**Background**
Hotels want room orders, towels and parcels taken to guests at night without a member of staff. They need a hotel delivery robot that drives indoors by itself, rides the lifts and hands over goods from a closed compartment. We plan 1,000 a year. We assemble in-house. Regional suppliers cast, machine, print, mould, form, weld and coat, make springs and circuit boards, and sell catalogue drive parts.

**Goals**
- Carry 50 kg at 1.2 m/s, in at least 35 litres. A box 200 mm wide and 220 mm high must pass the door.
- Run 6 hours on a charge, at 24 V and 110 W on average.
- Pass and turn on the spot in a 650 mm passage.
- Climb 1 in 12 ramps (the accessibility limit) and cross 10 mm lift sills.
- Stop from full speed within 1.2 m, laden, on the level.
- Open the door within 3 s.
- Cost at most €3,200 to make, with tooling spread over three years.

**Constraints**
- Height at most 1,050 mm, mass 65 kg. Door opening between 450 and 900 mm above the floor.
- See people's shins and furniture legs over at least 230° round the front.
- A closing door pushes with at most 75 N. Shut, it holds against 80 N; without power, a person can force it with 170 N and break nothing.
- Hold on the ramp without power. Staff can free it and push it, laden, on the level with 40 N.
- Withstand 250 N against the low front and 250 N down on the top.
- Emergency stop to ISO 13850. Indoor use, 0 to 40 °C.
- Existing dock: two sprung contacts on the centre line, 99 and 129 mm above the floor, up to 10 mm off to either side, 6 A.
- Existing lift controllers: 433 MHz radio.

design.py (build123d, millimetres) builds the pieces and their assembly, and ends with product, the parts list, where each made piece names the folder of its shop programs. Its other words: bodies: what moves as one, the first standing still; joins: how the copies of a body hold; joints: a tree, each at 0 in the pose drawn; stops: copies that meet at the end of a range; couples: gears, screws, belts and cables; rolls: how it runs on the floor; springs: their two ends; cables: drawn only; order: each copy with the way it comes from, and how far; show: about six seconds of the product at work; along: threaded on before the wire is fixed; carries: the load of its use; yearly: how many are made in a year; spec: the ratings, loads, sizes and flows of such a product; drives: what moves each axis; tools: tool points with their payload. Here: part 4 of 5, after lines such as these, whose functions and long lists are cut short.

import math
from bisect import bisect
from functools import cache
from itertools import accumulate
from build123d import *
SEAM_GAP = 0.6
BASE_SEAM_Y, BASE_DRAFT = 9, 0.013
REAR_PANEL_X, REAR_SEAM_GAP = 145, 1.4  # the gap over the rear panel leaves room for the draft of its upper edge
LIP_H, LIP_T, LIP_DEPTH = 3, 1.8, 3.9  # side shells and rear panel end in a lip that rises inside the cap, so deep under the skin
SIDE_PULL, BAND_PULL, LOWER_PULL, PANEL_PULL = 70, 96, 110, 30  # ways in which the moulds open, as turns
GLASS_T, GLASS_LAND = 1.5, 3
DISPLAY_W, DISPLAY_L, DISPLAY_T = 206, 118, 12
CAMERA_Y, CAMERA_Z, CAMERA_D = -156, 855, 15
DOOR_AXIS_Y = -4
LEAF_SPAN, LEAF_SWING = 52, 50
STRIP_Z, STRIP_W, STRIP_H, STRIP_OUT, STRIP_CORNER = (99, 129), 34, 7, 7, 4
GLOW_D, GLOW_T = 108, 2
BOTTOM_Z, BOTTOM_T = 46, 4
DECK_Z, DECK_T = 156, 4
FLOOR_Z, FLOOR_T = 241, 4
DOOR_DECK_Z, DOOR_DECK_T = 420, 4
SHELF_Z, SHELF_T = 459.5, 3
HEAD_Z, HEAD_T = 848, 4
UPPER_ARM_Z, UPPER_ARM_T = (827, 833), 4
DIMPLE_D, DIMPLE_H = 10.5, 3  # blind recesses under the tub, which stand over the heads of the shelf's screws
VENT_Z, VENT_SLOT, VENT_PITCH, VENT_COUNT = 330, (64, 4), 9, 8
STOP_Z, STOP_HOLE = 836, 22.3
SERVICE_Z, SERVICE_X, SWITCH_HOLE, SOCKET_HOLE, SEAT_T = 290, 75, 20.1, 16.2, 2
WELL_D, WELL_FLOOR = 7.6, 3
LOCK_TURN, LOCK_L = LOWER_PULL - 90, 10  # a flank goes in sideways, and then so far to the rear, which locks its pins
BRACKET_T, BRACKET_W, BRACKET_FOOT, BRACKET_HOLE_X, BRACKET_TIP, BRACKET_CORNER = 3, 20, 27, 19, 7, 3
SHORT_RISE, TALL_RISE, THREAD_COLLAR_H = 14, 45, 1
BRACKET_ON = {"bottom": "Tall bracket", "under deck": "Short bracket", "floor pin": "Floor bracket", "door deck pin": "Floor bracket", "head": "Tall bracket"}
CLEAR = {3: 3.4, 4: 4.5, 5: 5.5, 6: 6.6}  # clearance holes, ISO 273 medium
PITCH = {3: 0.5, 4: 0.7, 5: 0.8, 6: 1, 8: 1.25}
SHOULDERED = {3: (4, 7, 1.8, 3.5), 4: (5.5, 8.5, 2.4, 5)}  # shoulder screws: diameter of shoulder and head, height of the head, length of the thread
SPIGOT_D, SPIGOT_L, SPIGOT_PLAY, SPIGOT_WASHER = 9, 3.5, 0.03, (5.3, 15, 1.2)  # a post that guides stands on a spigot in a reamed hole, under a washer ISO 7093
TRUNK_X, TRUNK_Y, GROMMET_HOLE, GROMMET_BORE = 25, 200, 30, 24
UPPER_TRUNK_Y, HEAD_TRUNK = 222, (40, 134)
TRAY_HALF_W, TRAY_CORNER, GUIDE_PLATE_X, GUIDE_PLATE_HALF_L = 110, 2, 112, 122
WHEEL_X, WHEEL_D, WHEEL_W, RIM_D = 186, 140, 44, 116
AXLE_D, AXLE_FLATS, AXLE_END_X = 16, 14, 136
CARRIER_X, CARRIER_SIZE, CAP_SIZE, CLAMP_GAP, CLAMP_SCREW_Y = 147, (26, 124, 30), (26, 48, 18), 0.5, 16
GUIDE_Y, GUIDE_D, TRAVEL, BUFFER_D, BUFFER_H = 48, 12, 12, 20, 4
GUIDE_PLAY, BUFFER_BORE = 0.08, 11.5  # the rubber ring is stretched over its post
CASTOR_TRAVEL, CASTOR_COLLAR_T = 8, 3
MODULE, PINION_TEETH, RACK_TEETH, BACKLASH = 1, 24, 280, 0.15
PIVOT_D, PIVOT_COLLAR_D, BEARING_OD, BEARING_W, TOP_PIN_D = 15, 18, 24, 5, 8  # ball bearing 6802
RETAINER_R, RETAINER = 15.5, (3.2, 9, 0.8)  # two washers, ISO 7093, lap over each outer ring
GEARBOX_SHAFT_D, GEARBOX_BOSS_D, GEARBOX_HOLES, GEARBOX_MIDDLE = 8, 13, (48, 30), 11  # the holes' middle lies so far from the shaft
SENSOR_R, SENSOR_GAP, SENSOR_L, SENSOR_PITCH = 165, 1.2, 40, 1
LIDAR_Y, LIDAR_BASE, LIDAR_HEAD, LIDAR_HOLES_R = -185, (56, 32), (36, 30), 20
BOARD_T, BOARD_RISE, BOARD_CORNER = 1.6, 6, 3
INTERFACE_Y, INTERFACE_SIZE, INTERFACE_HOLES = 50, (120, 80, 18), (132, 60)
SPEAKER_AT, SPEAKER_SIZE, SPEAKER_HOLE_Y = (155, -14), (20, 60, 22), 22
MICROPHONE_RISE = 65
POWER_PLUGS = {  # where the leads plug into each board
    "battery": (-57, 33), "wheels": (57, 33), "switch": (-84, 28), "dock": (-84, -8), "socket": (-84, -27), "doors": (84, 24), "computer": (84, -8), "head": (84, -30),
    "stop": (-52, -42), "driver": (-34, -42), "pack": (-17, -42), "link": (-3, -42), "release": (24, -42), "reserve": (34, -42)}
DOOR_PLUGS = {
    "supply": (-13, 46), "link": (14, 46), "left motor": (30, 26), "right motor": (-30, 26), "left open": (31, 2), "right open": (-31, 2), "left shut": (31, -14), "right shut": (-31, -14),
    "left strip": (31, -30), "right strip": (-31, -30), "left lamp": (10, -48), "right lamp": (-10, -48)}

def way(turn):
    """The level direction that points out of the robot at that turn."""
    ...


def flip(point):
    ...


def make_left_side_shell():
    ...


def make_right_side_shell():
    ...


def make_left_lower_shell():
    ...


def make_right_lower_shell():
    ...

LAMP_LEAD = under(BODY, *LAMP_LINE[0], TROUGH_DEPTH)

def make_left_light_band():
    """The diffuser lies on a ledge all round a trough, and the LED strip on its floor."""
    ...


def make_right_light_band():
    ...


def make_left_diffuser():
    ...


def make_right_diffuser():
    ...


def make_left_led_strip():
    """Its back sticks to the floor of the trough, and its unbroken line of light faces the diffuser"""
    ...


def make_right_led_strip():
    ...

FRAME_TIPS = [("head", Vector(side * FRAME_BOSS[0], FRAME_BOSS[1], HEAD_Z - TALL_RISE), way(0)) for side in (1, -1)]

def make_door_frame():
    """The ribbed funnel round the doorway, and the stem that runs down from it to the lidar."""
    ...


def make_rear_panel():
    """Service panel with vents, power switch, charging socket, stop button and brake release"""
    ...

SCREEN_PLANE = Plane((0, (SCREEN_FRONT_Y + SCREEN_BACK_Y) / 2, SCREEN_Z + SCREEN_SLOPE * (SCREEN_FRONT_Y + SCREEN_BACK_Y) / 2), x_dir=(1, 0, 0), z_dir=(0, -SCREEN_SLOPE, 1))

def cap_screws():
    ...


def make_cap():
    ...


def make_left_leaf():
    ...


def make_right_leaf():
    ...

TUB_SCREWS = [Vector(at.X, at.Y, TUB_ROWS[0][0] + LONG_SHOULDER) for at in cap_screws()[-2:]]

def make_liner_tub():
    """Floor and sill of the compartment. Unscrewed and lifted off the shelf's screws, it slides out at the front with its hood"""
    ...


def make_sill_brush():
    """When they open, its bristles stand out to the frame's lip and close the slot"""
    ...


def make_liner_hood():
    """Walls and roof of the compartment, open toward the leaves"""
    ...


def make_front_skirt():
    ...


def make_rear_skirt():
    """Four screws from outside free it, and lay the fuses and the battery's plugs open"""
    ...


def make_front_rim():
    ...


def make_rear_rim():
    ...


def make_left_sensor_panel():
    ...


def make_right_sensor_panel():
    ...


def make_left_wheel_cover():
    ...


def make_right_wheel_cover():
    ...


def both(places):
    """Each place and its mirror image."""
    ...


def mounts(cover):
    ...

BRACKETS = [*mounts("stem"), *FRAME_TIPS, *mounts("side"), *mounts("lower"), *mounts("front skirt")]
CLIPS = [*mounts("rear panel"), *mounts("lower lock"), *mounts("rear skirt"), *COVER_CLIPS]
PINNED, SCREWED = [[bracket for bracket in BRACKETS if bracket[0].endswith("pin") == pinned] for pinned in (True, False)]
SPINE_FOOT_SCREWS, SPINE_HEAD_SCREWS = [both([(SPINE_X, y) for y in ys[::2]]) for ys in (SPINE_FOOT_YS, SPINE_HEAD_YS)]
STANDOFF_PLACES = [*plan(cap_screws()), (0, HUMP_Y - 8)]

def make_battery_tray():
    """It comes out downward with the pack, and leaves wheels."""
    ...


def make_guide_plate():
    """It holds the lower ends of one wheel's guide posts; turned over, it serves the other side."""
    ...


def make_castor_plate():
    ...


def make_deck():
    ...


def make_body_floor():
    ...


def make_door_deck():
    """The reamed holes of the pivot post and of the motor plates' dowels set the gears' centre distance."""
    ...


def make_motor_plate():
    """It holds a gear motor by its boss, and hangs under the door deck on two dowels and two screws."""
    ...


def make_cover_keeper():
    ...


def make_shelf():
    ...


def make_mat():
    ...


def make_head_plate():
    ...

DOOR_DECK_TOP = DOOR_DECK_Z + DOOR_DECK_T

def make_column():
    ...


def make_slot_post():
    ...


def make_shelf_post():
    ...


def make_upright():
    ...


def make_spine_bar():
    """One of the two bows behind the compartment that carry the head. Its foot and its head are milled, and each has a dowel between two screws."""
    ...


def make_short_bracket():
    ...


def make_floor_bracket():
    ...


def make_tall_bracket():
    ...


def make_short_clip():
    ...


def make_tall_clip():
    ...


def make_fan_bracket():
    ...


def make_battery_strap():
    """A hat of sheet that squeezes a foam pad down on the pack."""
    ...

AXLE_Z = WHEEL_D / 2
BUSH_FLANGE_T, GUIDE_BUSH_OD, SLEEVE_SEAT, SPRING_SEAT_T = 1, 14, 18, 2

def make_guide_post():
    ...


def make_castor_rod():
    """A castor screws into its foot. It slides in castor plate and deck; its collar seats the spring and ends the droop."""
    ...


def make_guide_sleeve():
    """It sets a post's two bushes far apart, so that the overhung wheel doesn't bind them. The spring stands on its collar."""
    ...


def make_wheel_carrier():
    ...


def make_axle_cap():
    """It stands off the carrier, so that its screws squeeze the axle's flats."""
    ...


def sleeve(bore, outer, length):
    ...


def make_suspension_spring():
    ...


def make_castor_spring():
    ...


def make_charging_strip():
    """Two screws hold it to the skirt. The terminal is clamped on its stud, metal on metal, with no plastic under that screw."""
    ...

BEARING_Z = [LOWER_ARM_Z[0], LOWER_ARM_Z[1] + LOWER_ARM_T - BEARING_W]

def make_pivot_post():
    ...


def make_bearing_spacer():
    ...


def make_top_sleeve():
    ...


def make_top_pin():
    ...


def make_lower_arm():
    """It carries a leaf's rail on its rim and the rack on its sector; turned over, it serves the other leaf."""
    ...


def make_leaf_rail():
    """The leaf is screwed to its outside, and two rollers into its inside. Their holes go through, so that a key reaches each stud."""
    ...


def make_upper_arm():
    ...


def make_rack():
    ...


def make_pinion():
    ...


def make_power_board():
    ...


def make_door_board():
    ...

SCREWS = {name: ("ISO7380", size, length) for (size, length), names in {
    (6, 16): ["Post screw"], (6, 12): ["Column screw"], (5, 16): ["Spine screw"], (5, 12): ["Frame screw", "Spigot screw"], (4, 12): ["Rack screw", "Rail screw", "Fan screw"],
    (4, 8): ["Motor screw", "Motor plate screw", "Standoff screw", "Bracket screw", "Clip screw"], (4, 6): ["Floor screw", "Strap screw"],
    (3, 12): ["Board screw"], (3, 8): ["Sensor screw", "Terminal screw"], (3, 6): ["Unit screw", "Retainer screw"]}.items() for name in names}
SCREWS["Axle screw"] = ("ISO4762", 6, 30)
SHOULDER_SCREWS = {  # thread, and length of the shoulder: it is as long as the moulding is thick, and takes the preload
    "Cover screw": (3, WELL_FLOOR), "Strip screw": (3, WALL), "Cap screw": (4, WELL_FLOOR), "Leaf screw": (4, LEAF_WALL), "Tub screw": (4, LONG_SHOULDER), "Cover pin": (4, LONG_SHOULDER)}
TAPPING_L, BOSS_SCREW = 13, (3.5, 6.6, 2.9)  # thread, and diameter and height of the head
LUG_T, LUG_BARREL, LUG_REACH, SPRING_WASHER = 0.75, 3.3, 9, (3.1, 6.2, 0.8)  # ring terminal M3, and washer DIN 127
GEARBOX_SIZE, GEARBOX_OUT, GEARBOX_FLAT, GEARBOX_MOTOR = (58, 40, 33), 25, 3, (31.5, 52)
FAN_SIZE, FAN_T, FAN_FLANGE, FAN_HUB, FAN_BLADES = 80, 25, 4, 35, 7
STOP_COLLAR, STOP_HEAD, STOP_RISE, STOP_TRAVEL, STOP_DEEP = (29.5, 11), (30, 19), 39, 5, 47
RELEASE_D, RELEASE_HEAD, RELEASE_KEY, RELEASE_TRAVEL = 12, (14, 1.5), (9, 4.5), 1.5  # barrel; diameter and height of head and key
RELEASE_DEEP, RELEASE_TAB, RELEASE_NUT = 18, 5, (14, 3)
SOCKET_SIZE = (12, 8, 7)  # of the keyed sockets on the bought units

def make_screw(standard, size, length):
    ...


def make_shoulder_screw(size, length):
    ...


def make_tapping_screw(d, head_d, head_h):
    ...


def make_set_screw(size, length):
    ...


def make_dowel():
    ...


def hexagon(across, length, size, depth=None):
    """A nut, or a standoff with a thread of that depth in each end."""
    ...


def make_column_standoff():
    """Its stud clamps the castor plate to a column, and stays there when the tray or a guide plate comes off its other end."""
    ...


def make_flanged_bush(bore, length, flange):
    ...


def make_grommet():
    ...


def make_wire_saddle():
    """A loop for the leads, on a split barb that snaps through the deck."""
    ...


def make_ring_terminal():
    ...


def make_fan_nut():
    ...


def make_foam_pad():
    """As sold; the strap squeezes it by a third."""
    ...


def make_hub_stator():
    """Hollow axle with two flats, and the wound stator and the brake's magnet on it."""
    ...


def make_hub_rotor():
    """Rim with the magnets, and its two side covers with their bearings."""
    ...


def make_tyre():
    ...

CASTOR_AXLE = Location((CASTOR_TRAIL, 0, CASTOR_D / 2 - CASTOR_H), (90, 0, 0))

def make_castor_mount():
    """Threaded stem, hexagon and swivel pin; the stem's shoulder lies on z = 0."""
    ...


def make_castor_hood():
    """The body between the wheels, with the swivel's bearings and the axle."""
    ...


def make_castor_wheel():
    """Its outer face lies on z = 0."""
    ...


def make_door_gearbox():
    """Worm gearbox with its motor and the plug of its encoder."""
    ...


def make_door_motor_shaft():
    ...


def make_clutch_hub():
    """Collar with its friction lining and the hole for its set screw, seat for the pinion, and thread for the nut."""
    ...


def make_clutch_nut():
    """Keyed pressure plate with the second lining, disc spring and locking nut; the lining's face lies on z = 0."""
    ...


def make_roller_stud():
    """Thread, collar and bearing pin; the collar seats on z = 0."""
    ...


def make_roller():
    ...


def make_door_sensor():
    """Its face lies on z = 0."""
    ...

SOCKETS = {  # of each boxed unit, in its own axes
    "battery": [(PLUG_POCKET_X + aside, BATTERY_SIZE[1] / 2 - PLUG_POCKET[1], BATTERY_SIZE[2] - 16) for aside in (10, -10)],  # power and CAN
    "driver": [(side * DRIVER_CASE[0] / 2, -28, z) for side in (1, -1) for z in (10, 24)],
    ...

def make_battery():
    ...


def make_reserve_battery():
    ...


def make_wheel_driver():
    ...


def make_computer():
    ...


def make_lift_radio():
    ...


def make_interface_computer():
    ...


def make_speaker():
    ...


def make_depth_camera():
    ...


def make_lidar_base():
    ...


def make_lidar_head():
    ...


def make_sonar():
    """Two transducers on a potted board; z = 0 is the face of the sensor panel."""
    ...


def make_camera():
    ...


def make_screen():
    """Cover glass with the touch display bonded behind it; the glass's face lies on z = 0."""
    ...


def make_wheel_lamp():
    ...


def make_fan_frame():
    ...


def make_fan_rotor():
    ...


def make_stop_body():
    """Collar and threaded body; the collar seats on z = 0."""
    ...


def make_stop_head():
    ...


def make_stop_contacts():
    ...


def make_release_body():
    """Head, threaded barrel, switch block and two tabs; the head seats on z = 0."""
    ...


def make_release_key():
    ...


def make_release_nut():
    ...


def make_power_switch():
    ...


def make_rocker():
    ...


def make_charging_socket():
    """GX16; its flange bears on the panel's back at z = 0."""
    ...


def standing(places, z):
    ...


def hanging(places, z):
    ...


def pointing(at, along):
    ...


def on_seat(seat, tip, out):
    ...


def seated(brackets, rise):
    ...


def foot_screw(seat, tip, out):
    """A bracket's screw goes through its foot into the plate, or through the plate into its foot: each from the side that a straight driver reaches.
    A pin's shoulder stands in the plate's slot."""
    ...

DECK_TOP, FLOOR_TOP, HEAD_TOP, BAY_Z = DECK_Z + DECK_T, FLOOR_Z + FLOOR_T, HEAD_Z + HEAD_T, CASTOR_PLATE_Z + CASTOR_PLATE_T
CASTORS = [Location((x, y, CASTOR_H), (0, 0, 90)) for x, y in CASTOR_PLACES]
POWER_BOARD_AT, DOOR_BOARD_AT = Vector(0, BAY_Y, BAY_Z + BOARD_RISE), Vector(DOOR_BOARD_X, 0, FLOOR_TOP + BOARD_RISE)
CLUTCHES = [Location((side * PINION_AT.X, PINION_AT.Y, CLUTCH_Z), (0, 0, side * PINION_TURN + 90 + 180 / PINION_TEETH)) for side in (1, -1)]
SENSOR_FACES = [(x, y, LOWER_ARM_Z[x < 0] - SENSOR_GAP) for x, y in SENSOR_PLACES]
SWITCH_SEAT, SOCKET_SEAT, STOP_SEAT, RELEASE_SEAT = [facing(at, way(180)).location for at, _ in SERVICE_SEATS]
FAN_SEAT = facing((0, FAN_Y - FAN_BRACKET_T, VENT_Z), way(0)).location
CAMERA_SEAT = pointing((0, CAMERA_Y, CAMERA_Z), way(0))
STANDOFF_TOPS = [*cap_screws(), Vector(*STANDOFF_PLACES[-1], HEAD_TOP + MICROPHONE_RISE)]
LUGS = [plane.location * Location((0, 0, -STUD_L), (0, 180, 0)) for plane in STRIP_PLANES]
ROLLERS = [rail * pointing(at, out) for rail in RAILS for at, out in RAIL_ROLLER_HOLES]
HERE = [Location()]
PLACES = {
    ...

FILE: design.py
    "Spine screw": hanging(SPINE_FOOT_SCREWS, DOOR_DECK_Z) + standing(SPINE_HEAD_SCREWS, HEAD_TOP),
    "Head plate": standing([(0, 0)], HEAD_Z),
    "Short standoff": standing(STANDOFF_PLACES[:2], HEAD_TOP),
    "Long standoff": standing(STANDOFF_PLACES[2:4], HEAD_TOP),
    "Microphone standoff": standing(STANDOFF_PLACES[4:], HEAD_TOP),
    "Standoff screw": hanging(STANDOFF_PLACES, HEAD_Z) + [Location(STANDOFF_TOPS[-1] + Vector(0, 0, WELL_FLOOR))],
    "Cap screw": [Location(at + Vector(0, 0, WELL_FLOOR)) for at in cap_screws()],
    "Microphone array": [Location(STANDOFF_TOPS[-1])],
    "Interface computer": standing([(0, INTERFACE_Y)], HEAD_TOP),
    "Speaker": [Location((x, y, HEAD_TOP), (0, 0, 180 * (x < 0))) for x, y in both([SPEAKER_AT])],
    "Camera": [CAMERA_SEAT],
    "Screen": [SCREEN_PLANE.location],
    "Stop button body": [STOP_SEAT],
    "Stop button head": [STOP_SEAT],
    "Stop button nut": [STOP_SEAT * Pos(0, 0, -SEAT_T - 6)],
    "Stop button contacts": [STOP_SEAT],
    "Release button body": [RELEASE_SEAT],
    "Release button key": [RELEASE_SEAT],
    "Release button nut": [RELEASE_SEAT],
    "Power switch": [SWITCH_SEAT],
    "Rocker": [SWITCH_SEAT],
    "Charging socket": [SOCKET_SEAT * Pos(0, 0, -SEAT_T)],
    "Socket nut": [SOCKET_SEAT],
    **{kind: [on_seat(*bracket) for bracket in BRACKETS if BRACKET_ON[bracket[0]] == kind] for kind in BRACKET_ON.values()},
    "Short clip": seated(CLIPS, SHORT_RISE),
    "Tall clip": seated(CLIPS, TALL_RISE),
    "Boss screw": [pointing(tip - out * BRACKET_T, -out) for _, tip, out in BRACKETS],
    "Cover screw": [pointing(tip + out * WELL_FLOOR, out) for _, tip, out in CLIPS],
    "Bracket screw": [foot_screw(*bracket) for bracket in SCREWED],
    "Cover pin": [foot_screw(*bracket) for bracket in PINNED],
    "Clip screw": [on_seat(*clip) * Pos(-BRACKET_HOLE_X, 0, BRACKET_T) for clip in CLIPS]}


def placed(name, piece):
    return [place * piece for place in PLACES[name]]


if __name__ == "__main__":
    assembly = Compound(children=[
        Location() * make_cap(),  # Cap-1
        Location() * make_left_side_shell(),  # Left side shell-1
        Location() * make_right_side_shell(),  # Right side shell-1
        Location() * make_left_lower_shell(),  # Left lower shell-1
        Location() * make_right_lower_shell(),  # Right lower shell-1
        Location() * make_rear_panel(),  # Rear panel-1
        Location() * make_left_leaf(),  # Left leaf-1
        Location() * make_right_leaf(),  # Right leaf-1
        Location() * make_liner_tub(),  # Liner tub-1
        Location() * make_liner_hood(),  # Liner hood-1
        Location() * make_door_frame(),  # Door frame-1
        Location() * make_left_light_band(),  # Left light band-1
        Location() * make_right_light_band(),  # Right light band-1
        Location() * make_front_skirt(),  # Front skirt-1
        Location() * make_rear_skirt(),  # Rear skirt-1
        Location() * make_left_wheel_cover(),  # Left wheel cover-1
        Location() * make_right_wheel_cover(),  # Right wheel cover-1
        Location() * make_left_sensor_panel(),  # Left sensor panel-1
        Location() * make_right_sensor_panel(),  # Right sensor panel-1
        Location() * make_front_rim(),  # Front rim-1
        Location() * make_rear_rim(),  # Rear rim-1
        Location() * make_left_diffuser(),  # Left diffuser-1
        Location() * make_right_diffuser(),  # Right diffuser-1
        Location() * make_left_led_strip(),  # Left LED strip-1
        Location() * make_right_led_strip(),  # Right LED strip-1
        Location() * make_sill_brush(),  # Sill brush-1
        *placed("Battery tray", make_battery_tray()),  # Battery tray
        *placed("Guide plate", make_guide_plate()),  # Guide plate
        *placed("Castor plate", make_castor_plate()),  # Castor plate
        *placed("Column standoff", make_column_standoff()),  # Column standoff
        *placed("Column", make_column()),  # Column
        *placed("Column screw", make_screw(*SCREWS["Column screw"])),  # Column screw
        *placed("Castor mount", make_castor_mount()),  # Castor mount
        *placed("Castor hood", make_castor_hood()),  # Castor hood
        *placed("Castor wheel", make_castor_wheel()),  # Castor wheel
        *placed("Castor rod", make_castor_rod()),  # Castor rod
        *placed("Castor bush", make_flanged_bush(GUIDE_D, BUSH_FLANGE_T + DECK_T, 20)),  # Castor bush
        *placed("Castor spring", make_castor_spring()),  # Castor spring
        *placed("Battery", make_battery()),  # Battery
        *placed("Foam pad", make_foam_pad()),  # Foam pad
        *placed("Battery strap", make_battery_strap()),  # Battery strap
        *placed("Strap screw", make_screw(*SCREWS["Strap screw"])),  # Strap screw
        *placed("Reserve battery", make_reserve_battery()),  # Reserve battery
        *placed("Wheel driver", make_wheel_driver()),  # Wheel driver
        *placed("Power board", make_power_board()),  # Power board
        *placed("Door board", make_door_board()),  # Door board
        *placed("Board spacer", sleeve(3.2, 6, BOARD_RISE)),  # Board spacer
        *placed("Board screw", make_screw(*SCREWS["Board screw"])),  # Board screw
        *placed("Hub stator", make_hub_stator()),  # Hub stator
        *placed("Hub rotor", make_hub_rotor()),  # Hub rotor
        *placed("Tyre", make_tyre()),  # Tyre
        *placed("Wheel carrier", make_wheel_carrier()),  # Wheel carrier
        *placed("Axle cap", make_axle_cap()),  # Axle cap
        *placed("Axle screw", make_screw(*SCREWS["Axle screw"])),  # Axle screw
        *placed("Guide sleeve", make_guide_sleeve()),  # Guide sleeve
        *placed("Guide bush", make_flanged_bush(GUIDE_D, 15, 20)),  # Guide bush
        *placed("Guide post", make_guide_post()),  # Guide post
        *placed("Spigot washer", sleeve(*SPIGOT_WASHER)),  # Spigot washer
        *placed("Spigot screw", make_screw(*SCREWS["Spigot screw"])),  # Spigot screw
        *placed("Buffer", sleeve(BUFFER_BORE, BUFFER_D, BUFFER_H)),  # Buffer
        *placed("Suspension spring", make_suspension_spring()),  # Suspension spring
        *placed("Deck", make_deck()),  # Deck
        *placed("Slot post", make_slot_post()),  # Slot post
        *placed("Post screw", make_screw(*SCREWS["Post screw"])),  # Post screw
        *placed("Grommet", make_grommet()),  # Grommet
        *placed("Wire saddle", make_wire_saddle()),  # Wire saddle
        *placed("Lidar base", make_lidar_base()),  # Lidar base
        *placed("Lidar head", make_lidar_head()),  # Lidar head
        *placed("Depth camera", make_depth_camera()),  # Depth camera
        *placed("Sensor screw", make_screw(*SCREWS["Sensor screw"])),  # Sensor screw
        *placed("Charging strip", make_charging_strip()),  # Charging strip
        *placed("Strip screw", make_shoulder_screw(*SHOULDER_SCREWS["Strip screw"])),  # Strip screw
        *placed("Ring terminal", make_ring_terminal()),  # Ring terminal
        *placed("Spring washer", sleeve(*SPRING_WASHER)),  # Spring washer
        *placed("Terminal screw", make_screw(*SCREWS["Terminal screw"])),  # Terminal screw
        *placed("Sonar", make_sonar()),  # Sonar
        *placed("Wheel lamp", make_wheel_lamp()),  # Wheel lamp
        *placed("Cover keeper", make_cover_keeper()),  # Cover keeper
        *placed("Keeper screw", make_tapping_screw(*BOSS_SCREW)),  # Keeper screw
        *placed("Body floor", make_body_floor()),  # Body floor
        *placed("Upright", make_upright()),  # Upright
        *placed("Frame screw", make_screw(*SCREWS["Frame screw"])),  # Frame screw
        *placed("Computer", make_computer()),  # Computer
        *placed("Lift radio", make_lift_radio()),  # Lift radio
        *placed("Unit screw", make_screw(*SCREWS["Unit screw"])),  # Unit screw
        *placed("Floor screw", make_screw(*SCREWS["Floor screw"])),  # Floor screw
        *placed("Fan bracket", make_fan_bracket()),  # Fan bracket
        *placed("Fan frame", make_fan_frame()),  # Fan frame
        *placed("Fan rotor", make_fan_rotor()),  # Fan rotor
        *placed("Fan screw", make_screw(*SCREWS["Fan screw"])),  # Fan screw
        *placed("Fan nut", make_fan_nut()),  # Fan nut
        *placed("Door deck", make_door_deck()),  # Door deck
        *placed("Motor plate", make_motor_plate()),  # Motor plate
        *placed("Motor plate screw", make_screw(*SCREWS["Motor plate screw"])),  # Motor plate screw
        *placed("Door gearbox", make_door_gearbox()),  # Door gearbox
        *placed("Door motor shaft", make_door_motor_shaft()),  # Door motor shaft
        *placed("Motor screw", make_screw(*SCREWS["Motor screw"])),  # Motor screw
        *placed("Pinion", make_pinion()),  # Pinion
        *placed("Clutch hub", make_clutch_hub()),  # Clutch hub
        *placed("Clutch nut", make_clutch_nut()),  # Clutch nut
        *placed("Set screw", make_set_screw(4, 5)),  # Set screw
        *placed("Door sensor", make_door_sensor()),  # Door sensor
        *placed("Sensor nut", hexagon(13, 4, 8)),  # Sensor nut
        *placed("Pivot post", make_pivot_post()),  # Pivot post
        *placed("Shelf post", make_shelf_post()),  # Shelf post
        *placed("Bearing inner ring", sleeve(PIVOT_D, 17.9, BEARING_W)),  # Bearing inner ring
        *placed("Bearing outer ring", sleeve(18.4, BEARING_OD, BEARING_W)),  # Bearing outer ring
        *placed("Bearing spacer", make_bearing_spacer()),  # Bearing spacer
        *placed("Top sleeve", make_top_sleeve()),  # Top sleeve
        *placed("Lower arm", make_lower_arm()),  # Lower arm
        *placed("Retainer", sleeve(*RETAINER)),  # Retainer
        *placed("Retainer screw", make_screw(*SCREWS["Retainer screw"])),  # Retainer screw
        *placed("Rack", make_rack()),  # Rack
        *placed("Rack screw", make_screw(*SCREWS["Rack screw"])),  # Rack screw
        *placed("Dowel", make_dowel()),  # Dowel
        *placed("Leaf rail", make_leaf_rail()),  # Leaf rail
        *placed("Rail screw", make_screw(*SCREWS["Rail screw"])),  # Rail screw
        *placed("Roller stud", make_roller_stud()),  # Roller stud
        *placed("Roller", make_roller()),  # Roller
        *placed("Upper arm", make_upper_arm()),  # Upper arm
        *placed("Top bush", make_flanged_bush(TOP_PIN_D, 5.5, 15)),  # Top bush
        *placed("Top pin", make_top_pin()),  # Top pin
        *placed("Leaf screw", make_shoulder_screw(*SHOULDER_SCREWS["Leaf screw"])),  # Leaf screw
        *placed("Shelf", make_shelf()),  # Shelf
        *placed("Tub screw", make_shoulder_screw(*SHOULDER_SCREWS["Tub screw"])),  # Tub screw
        *placed("Mat", make_mat()),  # Mat
        *placed("Spine bar", make_spine_bar()),  # Spine bar
        *placed("Spine screw", make_screw(*SCREWS["Spine screw"])),  # Spine screw
        *placed("Head plate", make_head_plate()),  # Head plate
        *placed("Short standoff", hexagon(7, 20, 4, 10)),  # Short standoff
        *placed("Long standoff", hexagon(7, 40, 4, 10)),  # Long standoff
        *placed("Microphone standoff", hexagon(7, MICROPHONE_RISE, 4, 10)),  # Microphone standoff
        *placed("Standoff screw", make_screw(*SCREWS["Standoff screw"])),  # Standoff screw
        *placed("Cap screw", make_shoulder_screw(*SHOULDER_SCREWS["Cap screw"])),  # Cap screw
        *placed("Microphone array", sleeve(CLEAR[4], 46, WELL_FLOOR)),  # Microphone array
        *placed("Interface computer", make_interface_computer()),  # Interface computer
        *placed("Speaker", make_speaker()),  # Speaker
        *placed("Camera", make_camera()),  # Camera
        *placed("Screen", make_screen()),  # Screen

        *placed("Stop button body", make_stop_body()),  # Stop button body
        *placed("Stop button head", make_stop_head()),  # Stop button head
        *placed("Stop button nut", sleeve(22, 29, 6)),  # Stop button nut
        *placed("Stop button contacts", make_stop_contacts()),  # Stop button contacts
        *placed("Release button body", make_release_body()),  # Release button body
        *placed("Release button key", make_release_key()),  # Release button key
        *placed("Release button nut", make_release_nut()),  # Release button nut
        *placed("Power switch", make_power_switch()),  # Power switch
        *placed("Rocker", make_rocker()),  # Rocker
        *placed("Charging socket", make_charging_socket()),  # Charging socket
        *placed("Socket nut", hexagon(18, 2, 16)),  # Socket nut
        *placed("Short bracket", make_short_bracket()),  # Short bracket
        *placed("Floor bracket", make_floor_bracket()),  # Floor bracket
        *placed("Tall bracket", make_tall_bracket()),  # Tall bracket
        *placed("Short clip", make_short_clip()),  # Short clip
        *placed("Tall clip", make_tall_clip()),  # Tall clip
        *placed("Boss screw", make_tapping_screw(*BOSS_SCREW)),  # Boss screw
        *placed("Cover screw", make_shoulder_screw(*SHOULDER_SCREWS["Cover screw"])),  # Cover screw
        *placed("Bracket screw", make_screw(*SCREWS["Bracket screw"])),  # Bracket screw
        *placed("Cover pin", make_shoulder_screw(*SHOULDER_SCREWS["Cover pin"])),  # Cover pin
        *placed("Clip screw", make_screw(*SCREWS["Clip screw"])),  # Clip screw
    ])


# ======================================================================== Product
def copies(name, where=lambda at: True):
    return [f"{name}-{k}" for k, place in enumerate(PLACES.get(name, HERE), 1) if where(place.position)]


def place_of(copy):
    name, number = copy.rsplit("-", 1)
    return PLACES.get(name, HERE)[int(number) - 1]


def listed(vector):
    return [round(value, 4) + 0.0 for value in vector]


def left(at):
    return at.X > 0


def right(at):
    return at.X < 0


def level(low, high):
    return lambda at: low <= at.Z <= high


DOWN = (0, 0, -1)


def put(names, source=(0, 0, 1), travel=150):
    return {"put": names, "from": listed(source), "travel": travel}


def each_along(names, travel=25, sense=1):
    """Steps for copies that go in along their own axes, as screws do."""
    ways = {}
    for name in names:
        ways.setdefault(tuple(listed(place_of(name).z_axis.direction * sense)), []).append(name)
    return [put(batch, source, travel) for source, batch in ways.items()]


def led(names, *moves):
    """A step whose way in has corners; the moves run from the place outward."""
    return {"put": names, "path": [listed(move) for move in moves]}


def group(name, steps, source=(0, 0, 1), travel=150):
    return [{"group": name, "steps": steps}, put([f"@{name}"], source, travel)]


def fixings(*covers):
    """The steps that screw brackets to the bosses of those covers and pins into their feet, and the screws that later hold the others to the plates."""
    before, after = [], []
    for k, (seat, tip, out) in enumerate(BRACKETS):
        if any(tip == other for cover in covers for _, other, _ in cover):
            foot = foot_screw(seat, tip, out).position
            pins, screws = [copies(name, lambda at: (at - foot).length < 1) for name in ("Cover pin", "Bracket screw")]
            before += [put(copies(BRACKET_ON[seat], lambda at: (at - on_seat(seat, tip, out).position).length < 1), -out, 12), put([f"Boss screw-{k + 1}"], -out, 14), *each_along(pins, 10)]
            after += screws
    return before, after


def clips(low, high):
    """The steps that screw the clips between those heights to their plate."""
    return [*each_along(copies("Short clip", level(low, high)) + copies("Tall clip", level(low, high)), 60), *each_along(copies("Clip screw", level(low, high)), 10)]


def board_steps(name, where):
    return [put(copies("Board spacer", where), travel=20), put([name], travel=30), *each_along(copies("Board screw", where))]


def spigot_steps(z):
    """Washers and screws on the spigots that end in the face at that height."""
    return [step for name in ("Spigot washer", "Spigot screw") for step in each_along(copies(name, level(z - 2, z + 2)))]


def castor_set(k, side):
    def here(at):
        return at.Y * side > 0
    steps = [{"put": [f"Castor plate-{k}"]}, put(copies("Castor bush", here)[:2], travel=20), put(copies("Castor rod", here), travel=30), put(copies("Buffer", here)[-2:], DOWN, 20)]
    for mount in copies("Castor mount", here):
        n = int(mount[-1])
        steps.append(put([mount, f"Castor hood-{n}", f"Castor wheel-{2 * n - 1}", f"Castor wheel-{2 * n}"], DOWN, 40))
    steps.append(put(copies("Castor spring", here), travel=80))
    steps += board_steps("Power board-1", level(0, DECK_Z)) if side > 0 else [put(["Wheel driver-1"], travel=40), *each_along(copies("Unit screw", level(BAY_Z, DECK_Z)))]
    return group(f"castor set {k}", steps, DOWN)


def wheel_set(k, here):
    return group(f"wheel set {k}", [
        {"put": [f"Wheel carrier-{k}"]}, put(copies("Guide sleeve", here), travel=40), *each_along(copies("Guide bush", here)),
        put([f"Hub stator-{k}", f"Hub rotor-{k}", f"Tyre-{k}"], DOWN), put([f"Axle cap-{k}"], DOWN, 30), *each_along(copies("Axle screw", here), 35)], DOWN)


def skirt_steps(name, turn, fittings):
    return group(f"{name} skirt".lower(), [{"put": [f"{name} skirt-1"]}, put([f"{name} rim-1"], way(turn), 280), *fittings], way(turn), 280)


def cover_steps(k, name, here, side):
    fittings = [*each_along([f"Wheel lamp-{k}"], sense=-1), *each_along([f"Cover keeper-{k}"]), *each_along(copies("Keeper screw", here))]
    return group(f"wheel cover {k}", [{"put": [f"{name} wheel cover-1"]}, *fittings], (side, 0, 0), 40)


def arm_steps(k):
    bearing = [put([f"Bearing inner ring-{k}", f"Bearing outer ring-{k}"], (0, 0, (-1) ** k), 20), *[step for name in ("Retainer", "Retainer screw") for step in each_along(copies(name)[2 * k - 2:2 * k])]]
    rack = [*each_along(copies("Dowel")[2 * k - 2:2 * k]), *each_along([f"Rack-{k}"]), *each_along(copies("Rack screw")[3 * k - 3:3 * k])]
    rail = [*each_along(copies("Dowel")[2 * k + 6:2 * k + 8]), *each_along([f"Leaf rail-{k}"]), *each_along(copies("Rail screw")[2 * k - 2:2 * k])]
    rollers = [put([f"Roller stud-{n}", f"Roller-{n}"], -ROLLERS[n - 1].z_axis.direction, 20) for n in (2 * k - 1, 2 * k)]
    return group(f"arm {k}", [{"put": [f"Lower arm-{k}"]}, *bearing, *rack, *rail, *rollers], travel=60)


def motor_steps(k, here):
    return group(f"door motor {k}", [
        {"put": [f"Motor plate-{k}"]}, put([f"Door gearbox-{k}", f"Door motor shaft-{k}"], DOWN, 40), *each_along(copies("Motor screw", here)),
        put([f"Clutch hub-{k}"], travel=30), *each_along([f"Set screw-{k}"], 10), put([f"Pinion-{k}"], travel=30), put([f"Clutch nut-{k}"], travel=30)], DOWN, 50)


def leaf_steps(k, name, here, side):
    """A leaf is screwed to its upper arm on the bench, and to its rail from outside."""
    head, foot = [copies("Leaf screw", lambda at: here(at) and (at.Z > SHELF_Z) == high) for high in (True, False)]
    steps = [{"put": [f"Upper arm-{k}"]}, put([f"Top bush-{k}"], travel=15), put([f"{name} leaf-1"], way(side * LEAF_SPAN / 2)), *each_along(head)]
    return [*group(f"{name} door".lower(), steps, way(side * LEAF_SPAN / 2), 260), *each_along(foot)]


def flank_steps(name, side):
    own = [[mount for mount in mounts(cover) if mount[1].X * side > 0] for cover in ("side", "lower")]
    before, after = fixings(*own)
    inward = -way(side * BAND_PULL)
    lamp = [{"put": [f"{name} light band-1"]}, put([f"{name} LED strip-1"], -inward, 60), put([f"{name} diffuser-1"], -inward, 60)]
    steps = [{"put": [f"{name} side shell-1"]}, *group(f"{name} lamp".lower(), lamp, inward, 220), put([f"{name} lower shell-1"], way(side * LOWER_PULL), 150), *before]
    flank, lock = f"{name} flank".lower(), copies("Cover screw", lambda at: at.Z > FLOOR_Z and at.X * side > REAR_PANEL_X)
    return [{"group": flank, "steps": steps}, led([f"@{flank}"], way(side * LOCK_TURN) * LOCK_L, (side * 250, 0, 0)), *each_along(after), *each_along(lock, 35)]


HANDS = [(1, "Left", left, 1), (2, "Right", right, -1)]
FRONT_FITTINGS = [
    *[step for k, name, _, side in HANDS for step in (put([f"{name} sensor panel-1"], way(side * PANEL_PULL), 120), put([f"Sonar-{k}"], -way(side * PANEL_PULL), 40))],
    *[step for name in ("Charging strip", "Strip screw", "Ring terminal", "Spring washer", "Terminal screw") for step in each_along(copies(name))],
    *fixings(mounts("front skirt"))[0]]
FRAME_FIXINGS = fixings(mounts("stem"), FRAME_TIPS)
BODY_STEPS = [  # the body's frame is built on a stand, with its underside free
    {"put": ["Body floor-1"]}, put(copies("Upright")), *each_along(copies("Frame screw", level(0, FLOOR_Z))), put(copies("Slot post"), DOWN), *each_along(copies("Post screw", level(FLOOR_TOP, FLOOR_TOP))),
    put(copies("Grommet", level(FLOOR_Z, FLOOR_TOP)), travel=20), *clips(FLOOR_Z, VENT_Z), put(["Computer-1", "Lift radio-1"]), *board_steps("Door board-1", level(FLOOR_Z, VENT_Z)),
    put(["Fan bracket-1"]), *each_along(copies("Floor screw") + copies("Unit screw", level(FLOOR_Z, VENT_Z)), 10),
    put(["Fan frame-1", "Fan rotor-1"]), *each_along(copies("Fan screw"), 35),
    *[led(copies("Fan nut", here), (0, -7, 0), (side * 25, 0, 0), (0, 60, 0)) for _, _, here, side in HANDS],
    *group("door deck", [
        {"put": ["Door deck-1"]}, put(copies("Dowel")[-4:], DOWN, 25), *motor_steps(1, left), *motor_steps(2, right), *each_along(copies("Motor plate screw")),
        put(copies("Door sensor"), travel=45), *each_along(copies("Sensor nut"), 45), put(copies("Grommet", level(DOOR_DECK_Z, SHELF_Z)), travel=20), put(copies("Shelf post") + ["Pivot post-1"]),
        *each_along(copies("Frame screw", level(DOOR_DECK_Z, DOOR_DECK_Z))), *spigot_steps(DOOR_DECK_Z), *clips(VENT_Z, SHELF_Z)]),
    *each_along(copies("Frame screw", level(DOOR_DECK_TOP, DOOR_DECK_TOP))),
    *arm_steps(1), put(["Bearing spacer-1"], travel=40), *arm_steps(2), put(["Top sleeve-1"], travel=40),
    put(["Shelf-1"]), *each_along(copies("Frame screw", level(SHELF_Z, HEAD_Z))),
    *[step for k in (1, 2) for step in (
        {"group": f"spine {k}", "steps": [{"put": [f"Spine bar-{k}"]}, *each_along([f"Dowel-{k + 4}", f"Dowel-{k + 6}"], sense=-1)]}, led([f"@spine {k}"], (0, 0, DOOR_DECK_T + 0.5), (0, 160, 0)))],
    put(copies("Spine screw", level(0, SHELF_Z)), DOWN, 260),
    {"group": "liner", "steps": [{"put": ["Liner tub-1"]}, put(["Sill brush-1"], way(0), 80), put(["Mat-1"]), put(["Liner hood-1"])]}, led(["@liner"], (0, 0, DIMPLE_H), (0, -460, 0)),
    *[led([f"Tub screw-{k}"], (0, 0, 200), (-at.X, 0, 0), (0, -320, 0)) for k, at in enumerate(TUB_SCREWS, 1)],
    *[step for hand in HANDS for step in leaf_steps(*hand)], put(["Top pin-1"], travel=40),
    *group("head", [
        {"put": ["Head plate-1"]}, put(copies("Grommet")[-1:], travel=20), put(copies("Short standoff") + copies("Long standoff") + copies("Microphone standoff") + copies("Speaker") + ["Interface computer-1"]),
        put(["Microphone array-1"], travel=20), *each_along(copies("Standoff screw", level(0, HEAD_Z)) + copies("Standoff screw")[-1:]),
        *each_along(copies("Sensor screw", level(HEAD_Z, HEAD_Z)) + copies("Unit screw", level(HEAD_Z, STANDOFF_TOPS[-1].Z))), *clips(UPPER_ARM_Z[0], HEAD_Z)]),
    *each_along(copies("Spine screw", level(HEAD_TOP, HEAD_TOP))), *spigot_steps(HEAD_TOP)]
ORDER = [  # the base is built under its deck and takes the body's frame; the battery is plugged in before the rear skirt closes it; the body's covers go on last, as they do in service
    {"put": ["Deck-1"]}, put(copies("Grommet", level(0, DECK_TOP)), travel=20), put(copies("Castor bush")[4:], DOWN, 20),
    put(["Lidar base-1", "Lidar head-1"]), put(["Depth camera-1"]), *each_along(copies("Sensor screw", level(0, DECK_Z))), *clips(AXLE_Z, FLOOR_Z), *each_along(copies("Wire saddle")),
    put(copies("Column") + copies("Guide post"), DOWN), *each_along(copies("Post screw", level(DECK_TOP, DECK_TOP))), *spigot_steps(DECK_TOP),
    put(copies("Buffer")[:4], DOWN), put(copies("Suspension spring"), DOWN), *wheel_set(1, left), *wheel_set(2, right), put(copies("Buffer")[4:8], DOWN),
    *castor_set(1, 1), *castor_set(2, -1), put(copies("Column standoff"), DOWN), put(copies("Guide plate"), DOWN), *spigot_steps(BOTTOM_Z),
    *each_along(copies("Column screw", lambda at: abs(at.X) > TRAY_HALF_W), 60),
    *group("body", BODY_STEPS), put(copies("Post screw", level(DECK_Z, DECK_Z)), DOWN, 180),
    *[step for hand in HANDS for step in cover_steps(*hand)], *each_along(copies("Cover screw", level(DECK_Z, FLOOR_Z))),
    *skirt_steps("Front", 0, FRONT_FITTINGS), put(copies("Bracket screw", level(AXLE_Z, DECK_Z)), DOWN, 180),
    *group("battery", [{"put": ["Battery tray-1"]}, put(["Battery-1"]), put(["Foam pad-1"]), put(["Battery strap-1"]), *each_along(copies("Strap screw")),
                       put(["Reserve battery-1"]), *each_along(copies("Unit screw", level(0, AXLE_Z))), *clips(0, AXLE_Z)], DOWN),
    *each_along(copies("Column screw", lambda at: abs(at.X) < TRAY_HALF_W) + copies("Bracket screw", level(0, BOTTOM_Z)), 60),
    *skirt_steps("Rear", 180, []), *each_along(copies("Cover screw", level(0, DECK_Z)), 30),
    *group("door frame", [{"put": ["Door frame-1"]}, *FRAME_FIXINGS[0]], way(0), 200), *each_along(FRAME_FIXINGS[1]), *flank_steps("Left", 1), *flank_steps("Right", -1),
    *group("cap", [{"put": ["Cap-1"]}, *each_along(["Camera-1"], 30)]), *each_along(copies("Cap screw")), *each_along(["Screen-1"], 60),
    {"group": "rear panel", "steps": [
        {"put": ["Rear panel-1"]}, put(["Stop button body-1", "Stop button head-1"], way(180), 30), put(["Stop button nut-1"], way(0), 30), put(["Stop button contacts-1"], way(0), 30),
        put(["Release button body-1", "Release button key-1"], way(180), 40), put(["Release button nut-1"], way(0), 30),
        put(["Power switch-1", "Rocker-1"], way(180), 40), put(["Charging socket-1"], way(0), 30), put(["Socket nut-1"], way(180), 30)]},
    led(["@rear panel"], (0, 1, -LIP_H - SEAM_GAP), (0, 130, 0)), *each_along(copies("Cover screw", lambda at: at.Z > FLOOR_Z and abs(at.X) < REAR_PANEL_X), 30)]


def hinge(name, on, at, axis, **more):
    return {"name": name, "type": "hinge", "on": on, "moves": name, "at": listed(at), "axis": listed(axis), **more}


BODIES = {"frame": [], "lidar": ["Lidar head-1"], "fan": ["Fan rotor-1"], "stop button": ["Stop button head-1"], "brake release": ["Release button key-1"], "rocker": ["Rocker-1"]}
JOINTS = [
    hinge("lidar", "frame", place_of("Lidar head-1").position, (0, 0, 1)), hinge("fan", "frame", FAN_SEAT.position, way(0)),
    hinge("rocker", "frame", SWITCH_SEAT.position, -SWITCH_SEAT.x_axis.direction, range=[0, 20]),
    *[{"name": name, "type": "slide", "on": "frame", "moves": name, "at": listed(seat.position), "axis": listed(way(0)), "range": [0, travel]}
      for name, seat, travel in (("stop button", STOP_SEAT, STOP_TRAVEL), ("brake release", RELEASE_SEAT, RELEASE_TRAVEL))]]
DRIVES = [{"joint": "lidar", "by": ["Lidar base-1", "Lidar head-1"], "rated": 0.005, "peak": 0.015, "speed": 3600},
          {"joint": "fan", "by": ["Fan frame-1", "Fan rotor-1"], "rated": 0.004, "peak": 0.008, "speed": 18000}]
ROLLING, STOPS, COUPLES = [], [], []
GEAR_RATIO = RACK_TEETH / PINION_TEETH
for k, name, here, side in HANDS:
    carrier, wheel, door, pinion = [f"{name.lower()} {part}" for part in ("suspension", "wheel", "leaf", "pinion")]
    bushes, buffers = copies("Guide bush", here), copies("Buffer", here)
    BODIES |= {
        carrier: [f"Wheel carrier-{k}", f"Axle cap-{k}", f"Hub stator-{k}", *copies("Guide sleeve", here), *bushes, *copies("Axle screw", here)],
        wheel: [f"Hub rotor-{k}", f"Tyre-{k}"],
        door: [f"{name} leaf-1", f"Lower arm-{k}", f"Upper arm-{k}", f"Rack-{k}", f"Bearing outer ring-{k}", f"Top bush-{k}", *copies("Rack screw", here), *copies("Leaf screw", here),
               *copies("Retainer")[2 * k - 2:2 * k], *copies("Retainer screw")[2 * k - 2:2 * k], *copies("Dowel")[2 * k - 2:2 * k], *copies("Dowel")[2 * k + 6:2 * k + 8],
               f"Leaf rail-{k}", *copies("Rail screw", here), *copies("Roller stud", here)],
        pinion: [f"Door motor shaft-{k}", f"Clutch hub-{k}", f"Clutch nut-{k}", f"Pinion-{k}", f"Set screw-{k}"]}
    JOINTS += [
        {"name": carrier, "type": "slide", "on": "frame", "moves": carrier, "at": [side * CARRIER_X, 0, AXLE_Z], "axis": [0, 0, 1], "range": [-TRAVEL, TRAVEL], "holds_by": "load"},
        hinge(wheel, carrier, (side * WHEEL_X, 0, AXLE_Z), (1, 0, 0)),
        hinge(door, "frame", (0, DOOR_AXIS_Y, BEARING_Z[k - 1]), (0, 0, side), range=[0, LEAF_SWING]),
        hinge(pinion, "frame", CLUTCHES[k - 1].position, (0, 0, side))]
    STOPS += [{"joint": carrier, "at": TRAVEL, "between": [bushes[0], buffers[0]]}, {"joint": carrier, "at": -TRAVEL, "between": [bushes[2], buffers[2]]}]
    COUPLES.append({"follows": pinion, "drive": door, "ratio": -GEAR_RATIO, "between": [f"Pinion-{k}", f"Rack-{k}"]})
    DRIVES += [{"joint": wheel, "by": [f"Hub stator-{k}", f"Hub rotor-{k}"], "rated": 5, "peak": 12, "speed": round(math.degrees(1200 / AXLE_Z)), "brake": True},
               {"joint": door, "by": [f"Door gearbox-{k}", f"Door motor shaft-{k}"], "rated": 8, "peak": 10, "speed": 20, "brake": True}]  # its brake is the worm, which locks itself
    ROLLING.append([wheel, f"Tyre-{k}"])
    for n in (2 * k - 1, 2 * k):
        BODIES[f"roller {n}"] = [f"Roller-{n}"]
        JOINTS.append(hinge(f"roller {n}", door, ROLLERS[n - 1].position, ROLLERS[n - 1].z_axis.direction))
for n, castor in enumerate(CASTORS, 1):
    BODIES[f"castor {n}"] = [f"Castor hood-{n}"]
    BODIES[rod := f"castor rod {n}"] = [f"Castor rod-{n}", f"Castor mount-{n}", f"Buffer-{n + 8}"]
    JOINTS += [{"name": rod, "type": "slide", "on": "frame", "moves": rod, "at": listed(castor.position), "axis": [0, 0, 1], "range": [0, CASTOR_TRAVEL], "holds_by": "load"},
               hinge(f"castor {n}", rod, castor.position, (0, 0, 1))]
    STOPS += [{"joint": rod, "at": 0, "between": [f"Castor rod-{n}", f"Castor bush-{n}"]}, {"joint": rod, "at": CASTOR_TRAVEL, "between": [f"Buffer-{n + 8}", f"Castor bush-{n}"]}]
    for k in (2 * n - 1, 2 * n):
        BODIES[f"castor wheel {k}"] = [f"Castor wheel-{k}"]
        JOINTS.append(hinge(f"castor wheel {k}", f"castor {n}", (castor * CASTOR_AXLE).position, (1, 0, 0)))
        ROLLING.append([f"castor wheel {k}", f"Castor wheel-{k}"])

# Screws in metal threads, but for the two terminal screws, are locked by a dry nylon patch, which no join names
# No liquid threadlocker is used, as it cracks ABS. A screw that holds a moulding seats on its shoulder, metal on metal.
JOINS = [
    ["Front rim-1", "Front skirt-1", "glue"], ["Rear rim-1", "Rear skirt-1", "glue"], ["Liner hood-1", "Liner tub-1", "glue"], ["Camera-1", "Cap-1", "glue"], ["Screen-1", "Cap-1", "glue"],
    ["Sill brush-1", "Liner tub-1", "glue"],
    *[[dowel, holder, "press"] for dowel, holder in zip(copies("Dowel"), sorted(copies("Lower arm") * 2) + copies("Spine bar") * 2 + sorted(copies("Lower arm") * 2) + ["Door deck-1"] * 4)],
    *[[bush, holder, "press"] for bush, holder in zip(copies("Castor bush"), sorted(copies("Castor plate") * 2) + ["Deck-1"] * 4)],
    ["Mat-1", "Liner tub-1", "rests"], ["Foam pad-1", "Battery-1", "glue"], ["Power switch-1", "Rear panel-1", "snap"],
    *[[buffer, rod, "press"] for buffer, rod in zip(copies("Buffer"), copies("Guide post") * 2 + copies("Castor rod"))],
    *[[bush, guide, "press"] for bush, guide in zip(copies("Guide bush"), copies("Guide sleeve") * 2)],
    *[[grommet, f"{panel}-1", "snap"] for grommet, panel in zip(copies("Grommet"), ("Deck", "Deck", "Body floor", "Body floor", "Door deck", "Head plate"))],
    *[[saddle, "Deck-1", "snap"] for saddle in copies("Wire saddle")]]
for k, name, here, _ in HANDS:
    JOINS += [[f"{name} {one}-1", f"{name} {other}-1", "glue"] for one, other in (("light band", "side shell"), ("light band", "lower shell"), ("diffuser", "light band"), ("LED strip", "light band"))]
    JOINS += [[f"{name} sensor panel-1", "Front skirt-1", "glue"], [f"Sonar-{k}", f"{name} sensor panel-1", "glue"], [f"Wheel lamp-{k}", f"{name} wheel cover-1", "glue"],
              [f"Hub stator-{k}", f"Axle cap-{k}", "clamp"], [f"Bearing outer ring-{k}", f"Lower arm-{k}", "press"], [f"Top bush-{k}", f"Upper arm-{k}", "press"],
              *[[guide, f"Wheel carrier-{k}", "glue"] for guide in copies("Guide sleeve", here)]]


def cable(d, *corners, finish="black rubber", start_on="frame"):
    """A lead that runs straight from corner to corner and bends round each on a radius of three and a half diameters or more."""
    points = [Vector(corner) for corner in corners]
    runs = [after - before for before, after in zip(points, points[1:])]
    through = [[start_on, listed(points[0]), listed(runs[0].normalized())]]
    for corner, before, after in zip(points[1:], runs, runs[1:]):
        reach = min(3.5 * d * max(math.tan(math.radians(before.get_angle(after) / 2)), 0.5), 0.48 * before.length * (1 + (before is runs[0])), 0.48 * after.length * (1 + (after is runs[-1])))
        through += [["frame", listed(corner + run.normalized() * (sense * reach)), listed(run.normalized())] for run, sense in ((before, -1), (after, 1))]
    for point in through[1:3]:
        point[0] = start_on
    return {"d": d, "finish": finish, "through": [*through, ["frame", listed(points[-1]), listed(runs[-1].normalized())]]}


def lane(side, k, low, high):
    """One of the seven upright places in a trunk's grommets."""
    at = Vector(TRUNK_X, TRUNK_Y) + Vector(7.5 * (k < 6), 0).rotate(Axis.Z, 60 * k)
    return [(side * at.X, at.Y, z) for z in (low, high)]


def plug(board, plugs, name, z):
    """A lead's way up from a board's connector."""
    at = board + Vector(*plugs[name], BOARD_T)
    return [at, (at.X, at.Y, z)]


def from_power(name, z):
    return plug(POWER_BOARD_AT, POWER_PLUGS, name, z)


def from_doors(name, z):
    return plug(DOOR_BOARD_AT, DOOR_PLUGS, name, z)


def into(name, kind, k, run=30):
    """A lead's last straight run, into a bought unit's socket."""
    x, y, z = SOCKETS[kind][k]
    out = Vector(x, 0, 0) if kind in ("driver", "speaker") else Vector(0, y, 0)
    return [(place_of(name) * Pos(Vector(x, y, z) + out.normalized() * (SOCKET_SIZE[2] + far))).position for far in (run, 0)]


def into_computer(k):
    return into("Computer-1", "computer", k, 50)


def into_interface(k, run=22):
    return into("Interface computer-1", "interface", k, run)


def up_the_back(aside, end):
    """From under the door deck, behind the liner, to the roof's rear edge."""
    x = math.copysign(abs(aside) / 6, aside)
    return [(x, UPPER_TRUNK_Y + end, 400), (x, UPPER_TRUNK_Y + end, 470), (aside, 205, 640), (aside, 181, 790)]


def into_the_head(x):
    """Over the liner's roof, and up through the grommet in the head plate."""
    return [(x, 170, 832), (x, HEAD_TRUNK[1], 832), (x, HEAD_TRUNK[1], 888)]


# Supply. The pack gives 25.6 V (29.2 V on charge) and 30 A through F1 of the power board; the dock's strips and the rear socket charge it with 6 A through diodes and F4.
#   24 V drives, 25 A, behind relays K1 and K2 in series: wheel driver with both brakes (20 A from the pack, 15 A peak in each motor; "wheels").
#     K1 closes first, and K4 charges the drives' capacitors through 47 ohm; once they are full, K2 closes and K4 opens. With K2 and K4 open, nothing bridges them.
#   24 V doors, 1.4 A, from that rail through F3 and relay K3: the door board's two bridges (2 x 0.7 A; "doors").
#   24 V switched, 7.5 A, behind F2 and the power switch: the converters, the stop circuit, and the controllers, sensors and lamps of both boards ("doors").
#   24 V brake release, 0.5 A, through a diode from F6, ahead of switch and relays, or through another from the reserve battery ("reserve"), which lasts 3 hours.
#   12 V, 5 A, twice: navigation computer with its fan and, by USB, its sensors and radio (3.3 A; "computer"); interface computer with display, camera, microphones and speakers (2.3 A; "head").
# The stop button's two NC contacts are two channels, each with its own cores ("stop"), its own stop input on the wheel driver ("driver") and its own relay, K1 or K2.
#   Pressed, either drops K3, which stops the leaves at once, and makes the driver brake: at 1 m/s2, reached in 0.3 s, and with the rated 5 N m of each motor at most,
#   which is two thirds of what would lift a castor of the laden robot. After 1.6 s (1.5 to 1.7, whatever the pack's voltage) each channel's timer opens its relay;
#   the wheels are then without power, and their springs apply the brakes. The computers run on. The power board's controller reads both channels and the voltage
#   behind each relay, finds a welded contact or a shorted channel, and closes the relays again only after a reset on the screen.
# Charge. The pack's management board reports charge, current and temperature by CAN ("pack"). The power board's controller reads the voltage of dock and socket, and reports
#   by CAN ("link"). The charger's plug bridges the socket's third pin to minus, which holds K1 open, so that the robot can't drive off with it.
# Hub motors, Hall sensors, encoders and brakes: wheel driver, one lead each. The brakes hold 2 x 4 N m, or 114 N, against the 90 N of the laden robot on 5 degrees;
#   While the button on the back is held ("release"), the driver's release input lifts both brakes and its bridges stay off: a stopped, switched-off or flat robot
#   then rolls under a push of 16 N, or 31 N laden. Let go, it brakes again.
# Door motors and their encoders: door board, one lead each. It reverses a leaf that meets 30 N, and its bridges limit the push to 10 N m: 46 N at the sill, 65 N at the top.
#   The worms hold the leaves. Each pinion's slip hub gives at 20 N m on its leaf, so that a hand can force it open when the power is off; the end switches report that.
# Four door sensors, two LED strips and two wheel lamps: door board. Lidar, depth camera and radio (USB), sonars (RS-485), door board, power board and wheel driver (CAN): navigation computer.
# Display, camera, microphones and speakers: interface computer, which reaches the navigation computer by Ethernet.
# The leads of the pack and of the display have a loop, so that each can be plugged while it is still outside.
LOW_ROW, HIGH_ROW = [FLOOR_TOP + z for z in (22, 36)]
RELEASE_TAB_AT, RESERVE_LEAD = (RELEASE_SEAT * Pos(2.5, -1.1, -RELEASE_DEEP - RELEASE_TAB / 2)).position, into("Reserve battery-1", "reserve", 0, 16)
CABLES = [
    cable(7, *into("Battery-1", "battery", 0, 66)[::-1], (0, 130, 138), (0, 181.5, 138), *from_power("battery", 138)[::-1], finish="red rubber"),
    cable(3, *into("Battery-1", "battery", 1, 90)[::-1], (-17, 154, 126), *from_power("pack", 126)[::-1]),
    cable(7, *from_power("wheels", 141), (119, 100, 141), (119, -92, 141), (150, -120.5, 125), *into("Wheel driver-1", "driver", 2, 58), finish="red rubber"),
    *[cable(3, *[(lug * Pos(LUG_REACH + far, 0, LUG_BARREL / 2)).position for far in (0, 9)], (-30, -215, z + 12), (-60, -180, 146 + up), (-113, -110, 146 + up), (-113, 110, 146 + up),
            *[Vector(point) + Vector(0, up + 2) for point in from_power("dock", 125 + up)[::-1]], finish=colour)
      for lug, z, up, colour in zip(LUGS, STRIP_Z, (-4, 0), ("black rubber", "red rubber"))],
    cable(4, *from_power("driver", 132), (-121, 106.5, 132), (-121, -95, 132), *into("Wheel driver-1", "driver", 0, 58)),
    cable(5, *from_power("switch", 122), (0, 176, 124), *lane(1, 0, 126, SERVICE_Z), (SERVICE_X, TRUNK_Y, SERVICE_Z), (SWITCH_SEAT * Pos(0, 3.5, -22)).position),
    cable(5, *from_power("socket", 125), *lane(-1, 0, 127, SERVICE_Z), (-SERVICE_X, TRUNK_Y, SERVICE_Z), (SOCKET_SEAT * Pos(3.8, 0, -14)).position),
    cable(6, *from_power("doors", 124), *lane(1, 1, 128, 303), (70, 150, 303), *from_doors("supply", 303)[::-1]),
    cable(5, *from_power("computer", 128), *lane(1, 6, 134, LOW_ROW), *into_computer(3)),
    cable(5, *from_power("head", 122), *lane(1, 2, 124, 378), *up_the_back(44, 0), *into_the_head(44), *into_interface(2, 14)),
    cable(4, *from_power("stop", 117), *lane(-1, 1, 117, 378), *up_the_back(-36, 0), (-40, 176, STOP_Z + 5), (-40, 156, STOP_Z + 5), (-19, 156, STOP_Z + 5)),
    cable(3, *from_power("release", 117), *lane(-1, 2, 117, 378), *up_the_back(-24, -6)[:3], RELEASE_TAB_AT - Vector(0, 0, 30), RELEASE_TAB_AT),
    *[cable(1.6, *[Vector(point) + Vector(aside, 0) for point in (*RESERVE_LEAD[::-1], (0, RESERVE_LEAD[0].Y, 117), *from_power("reserve", 117)[::-1])], finish=colour)
      for aside, colour in ((-1.2, "black rubber"), (1.2, "red rubber"))],
    cable(5, *into_computer(9)[::-1], (48, 150, 385), *up_the_back(36, -6), *into_the_head(36), *into_interface(1, 12), finish="blue rubber"),
    cable(4, *from_power("link", 131), *lane(-1, 6, 131, LOW_ROW), *into_computer(1)),
    cable(4, (0, LIDAR_Y + 33, DECK_TOP + 8), (0, -110, DECK_TOP + 8), (lane(1, 5, 0, 0)[0][0], 100, DECK_TOP + 8), *lane(1, 5, DECK_TOP + 8, LOW_ROW), *into_computer(4)),
    cable(4, *into("Depth camera-1", "depth camera", 0, 90)[::-1], *lane(-1, 5, DECK_TOP + 8, HIGH_ROW), *into_computer(5)),
    cable(4, *from_doors("link", 322), (60, 107, 322), (24, 120, 310), (24, 120, HIGH_ROW), into_computer(8)[1]),
    cable(4, *into("Lift radio-1", "radio", 0, 45)[::-1], (-100, 107, LOW_ROW), *into_computer(0)),
    cable(2.5, (FAN_SEAT * Pos(0, 1 - FAN_SIZE / 2, FAN_T)).position, (0, 160, VENT_Z + 1 - FAN_SIZE / 2), *into_computer(7)),
    cable(3, (CAMERA_SEAT * Pos(0, 0, -21)).position, (0, -90, CAMERA_Z), *into_interface(4, 40)),
    cable(3, *[(SCREEN_PLANE.location * Pos(75, 0, -GLASS_T - 0.1 - DISPLAY_T - far)).position for far in (0, 16)], (75, -72, 860), *into_interface(5, 75)),
    cable(3, STANDOFF_TOPS[-1] + Vector(-18, 0, 0), *into_interface(0, 27))]
for k, name, here, side in HANDS:
    hand = name.lower()
    foot = LAMP_LEAD if side > 0 else flip(LAMP_LEAD)
    motor = (place_of(f"Door gearbox-{k}") * Pos(-GEARBOX_MIDDLE - GEARBOX_SIZE[0] / 2 - GEARBOX_MOTOR[1] - SOCKET_SIZE[2], 0, -GEARBOX_SIZE[2] / 2)).position
    shut, opened = [Vector(face) - Vector(0, 0, SENSOR_L) for face in SENSOR_FACES if here(Vector(face))]
    CABLES += [
        cable(6, (side * AXLE_END_X, 0, AXLE_Z), (side * 116, 0, AXLE_Z), (side * 116, 0, 124), *into("Wheel driver-1", "driver", 2 + side, 40),
              start_on=f"{hand} suspension"),
        cable(4, *[(place_of(f"Sonar-{k}") * Pos(0, 0, z)).position for z in (-17, -38)], (side * 136, -160, 131), (side * 127, -100, 131), (side * 127, 182, 131),
              *lane(side, 3, 131, (LOW_ROW, HIGH_ROW)[side < 0]), *into_computer((2, 6)[side < 0])),
        cable(3, (place_of(f"Wheel lamp-{k}").position + Vector(-side * (GLOW_T - 2.6), 0, 38)), (side * 225, BASE_SEAM_Y, 140), (side * 225, 90, 144), (side * 200, 134, 146), (side * 100, 186, 146),
              *lane(side, 4, 146, 310 + 2 * side), (135, 80, 310 + 2 * side), *from_doors(f"{hand} lamp", 310 + 2 * side)[::-1]),
        cable(3, foot, foot - way(side * BAND_PULL) * 30, (side * 120, -75, 316), *from_doors(f"{hand} strip", 316)[::-1]),
        cable(5, motor, motor + Vector(0, -24, 0), (motor.X, motor.Y - 24, 352), *from_doors(f"{hand} motor", 352)[::-1]),
        cable(3, shut, (shut.X, shut.Y, 326), (shut.X, -90, 326), *from_doors(f"{hand} shut", 326)[::-1]),
        cable(3, opened, (opened.X, opened.Y, 336), *from_doors(f"{hand} open", 336)[::-1]),
        cable(3, *into(f"Speaker-{k}", "speaker", 0, 70)[::-1], *into_interface((6, 3)[side < 0], 17))]


def made(name, material, finish):
    return {"folder": name.lower().replace(" ", "_"), "material": material, "finish": finish}


def bought(name, material, finish, grams, threads=(), **more):
    return {"bought": name, "material": material, "finish": finish, "grams": grams, **({"threads": threads} if threads else {}), **more}


def thread(size, start, end, pitch=None, male=False):
    return {"male": male, "d": size, "pitch": pitch or PITCH[size], "from": listed(start), "to": listed(end)}


def threads_at(size, places, depth):
    return [thread(size, (x, y, 0), (x, y, depth)) for x, y in places]

def shoulder_screw(size, length):
    shoulder_d, head_d, _, thread_l = SHOULDERED[size]
    return bought(f"low-head shoulder screw M{size}, shoulder {shoulder_d} x {length}, head {head_d} with hexagon socket, dry nylon locking patch", "steel", "zinc steel", {3: 1, 4: 2.3}[size],
                  [thread(size, (0, 0, -length), (0, 0, -length - thread_l), male=True)])


def standoff(length, grams):
    return bought(f"hexagon standoff M4 x {length}, female-female, 7 across flats, brass", "brass", "brass", grams, [thread(4, (0, 0, 0), (0, 0, 10)), thread(4, (0, 0, length), (0, 0, length - 10))])


WHITE, BLACK, DARK, GREY, RED, TEAL = "#f1f1f3 plastic", "#0c0c0d plastic", "#2a2a2c plastic", "#777a7d plastic", "#e0403c plastic", "#20e8dc plastic"
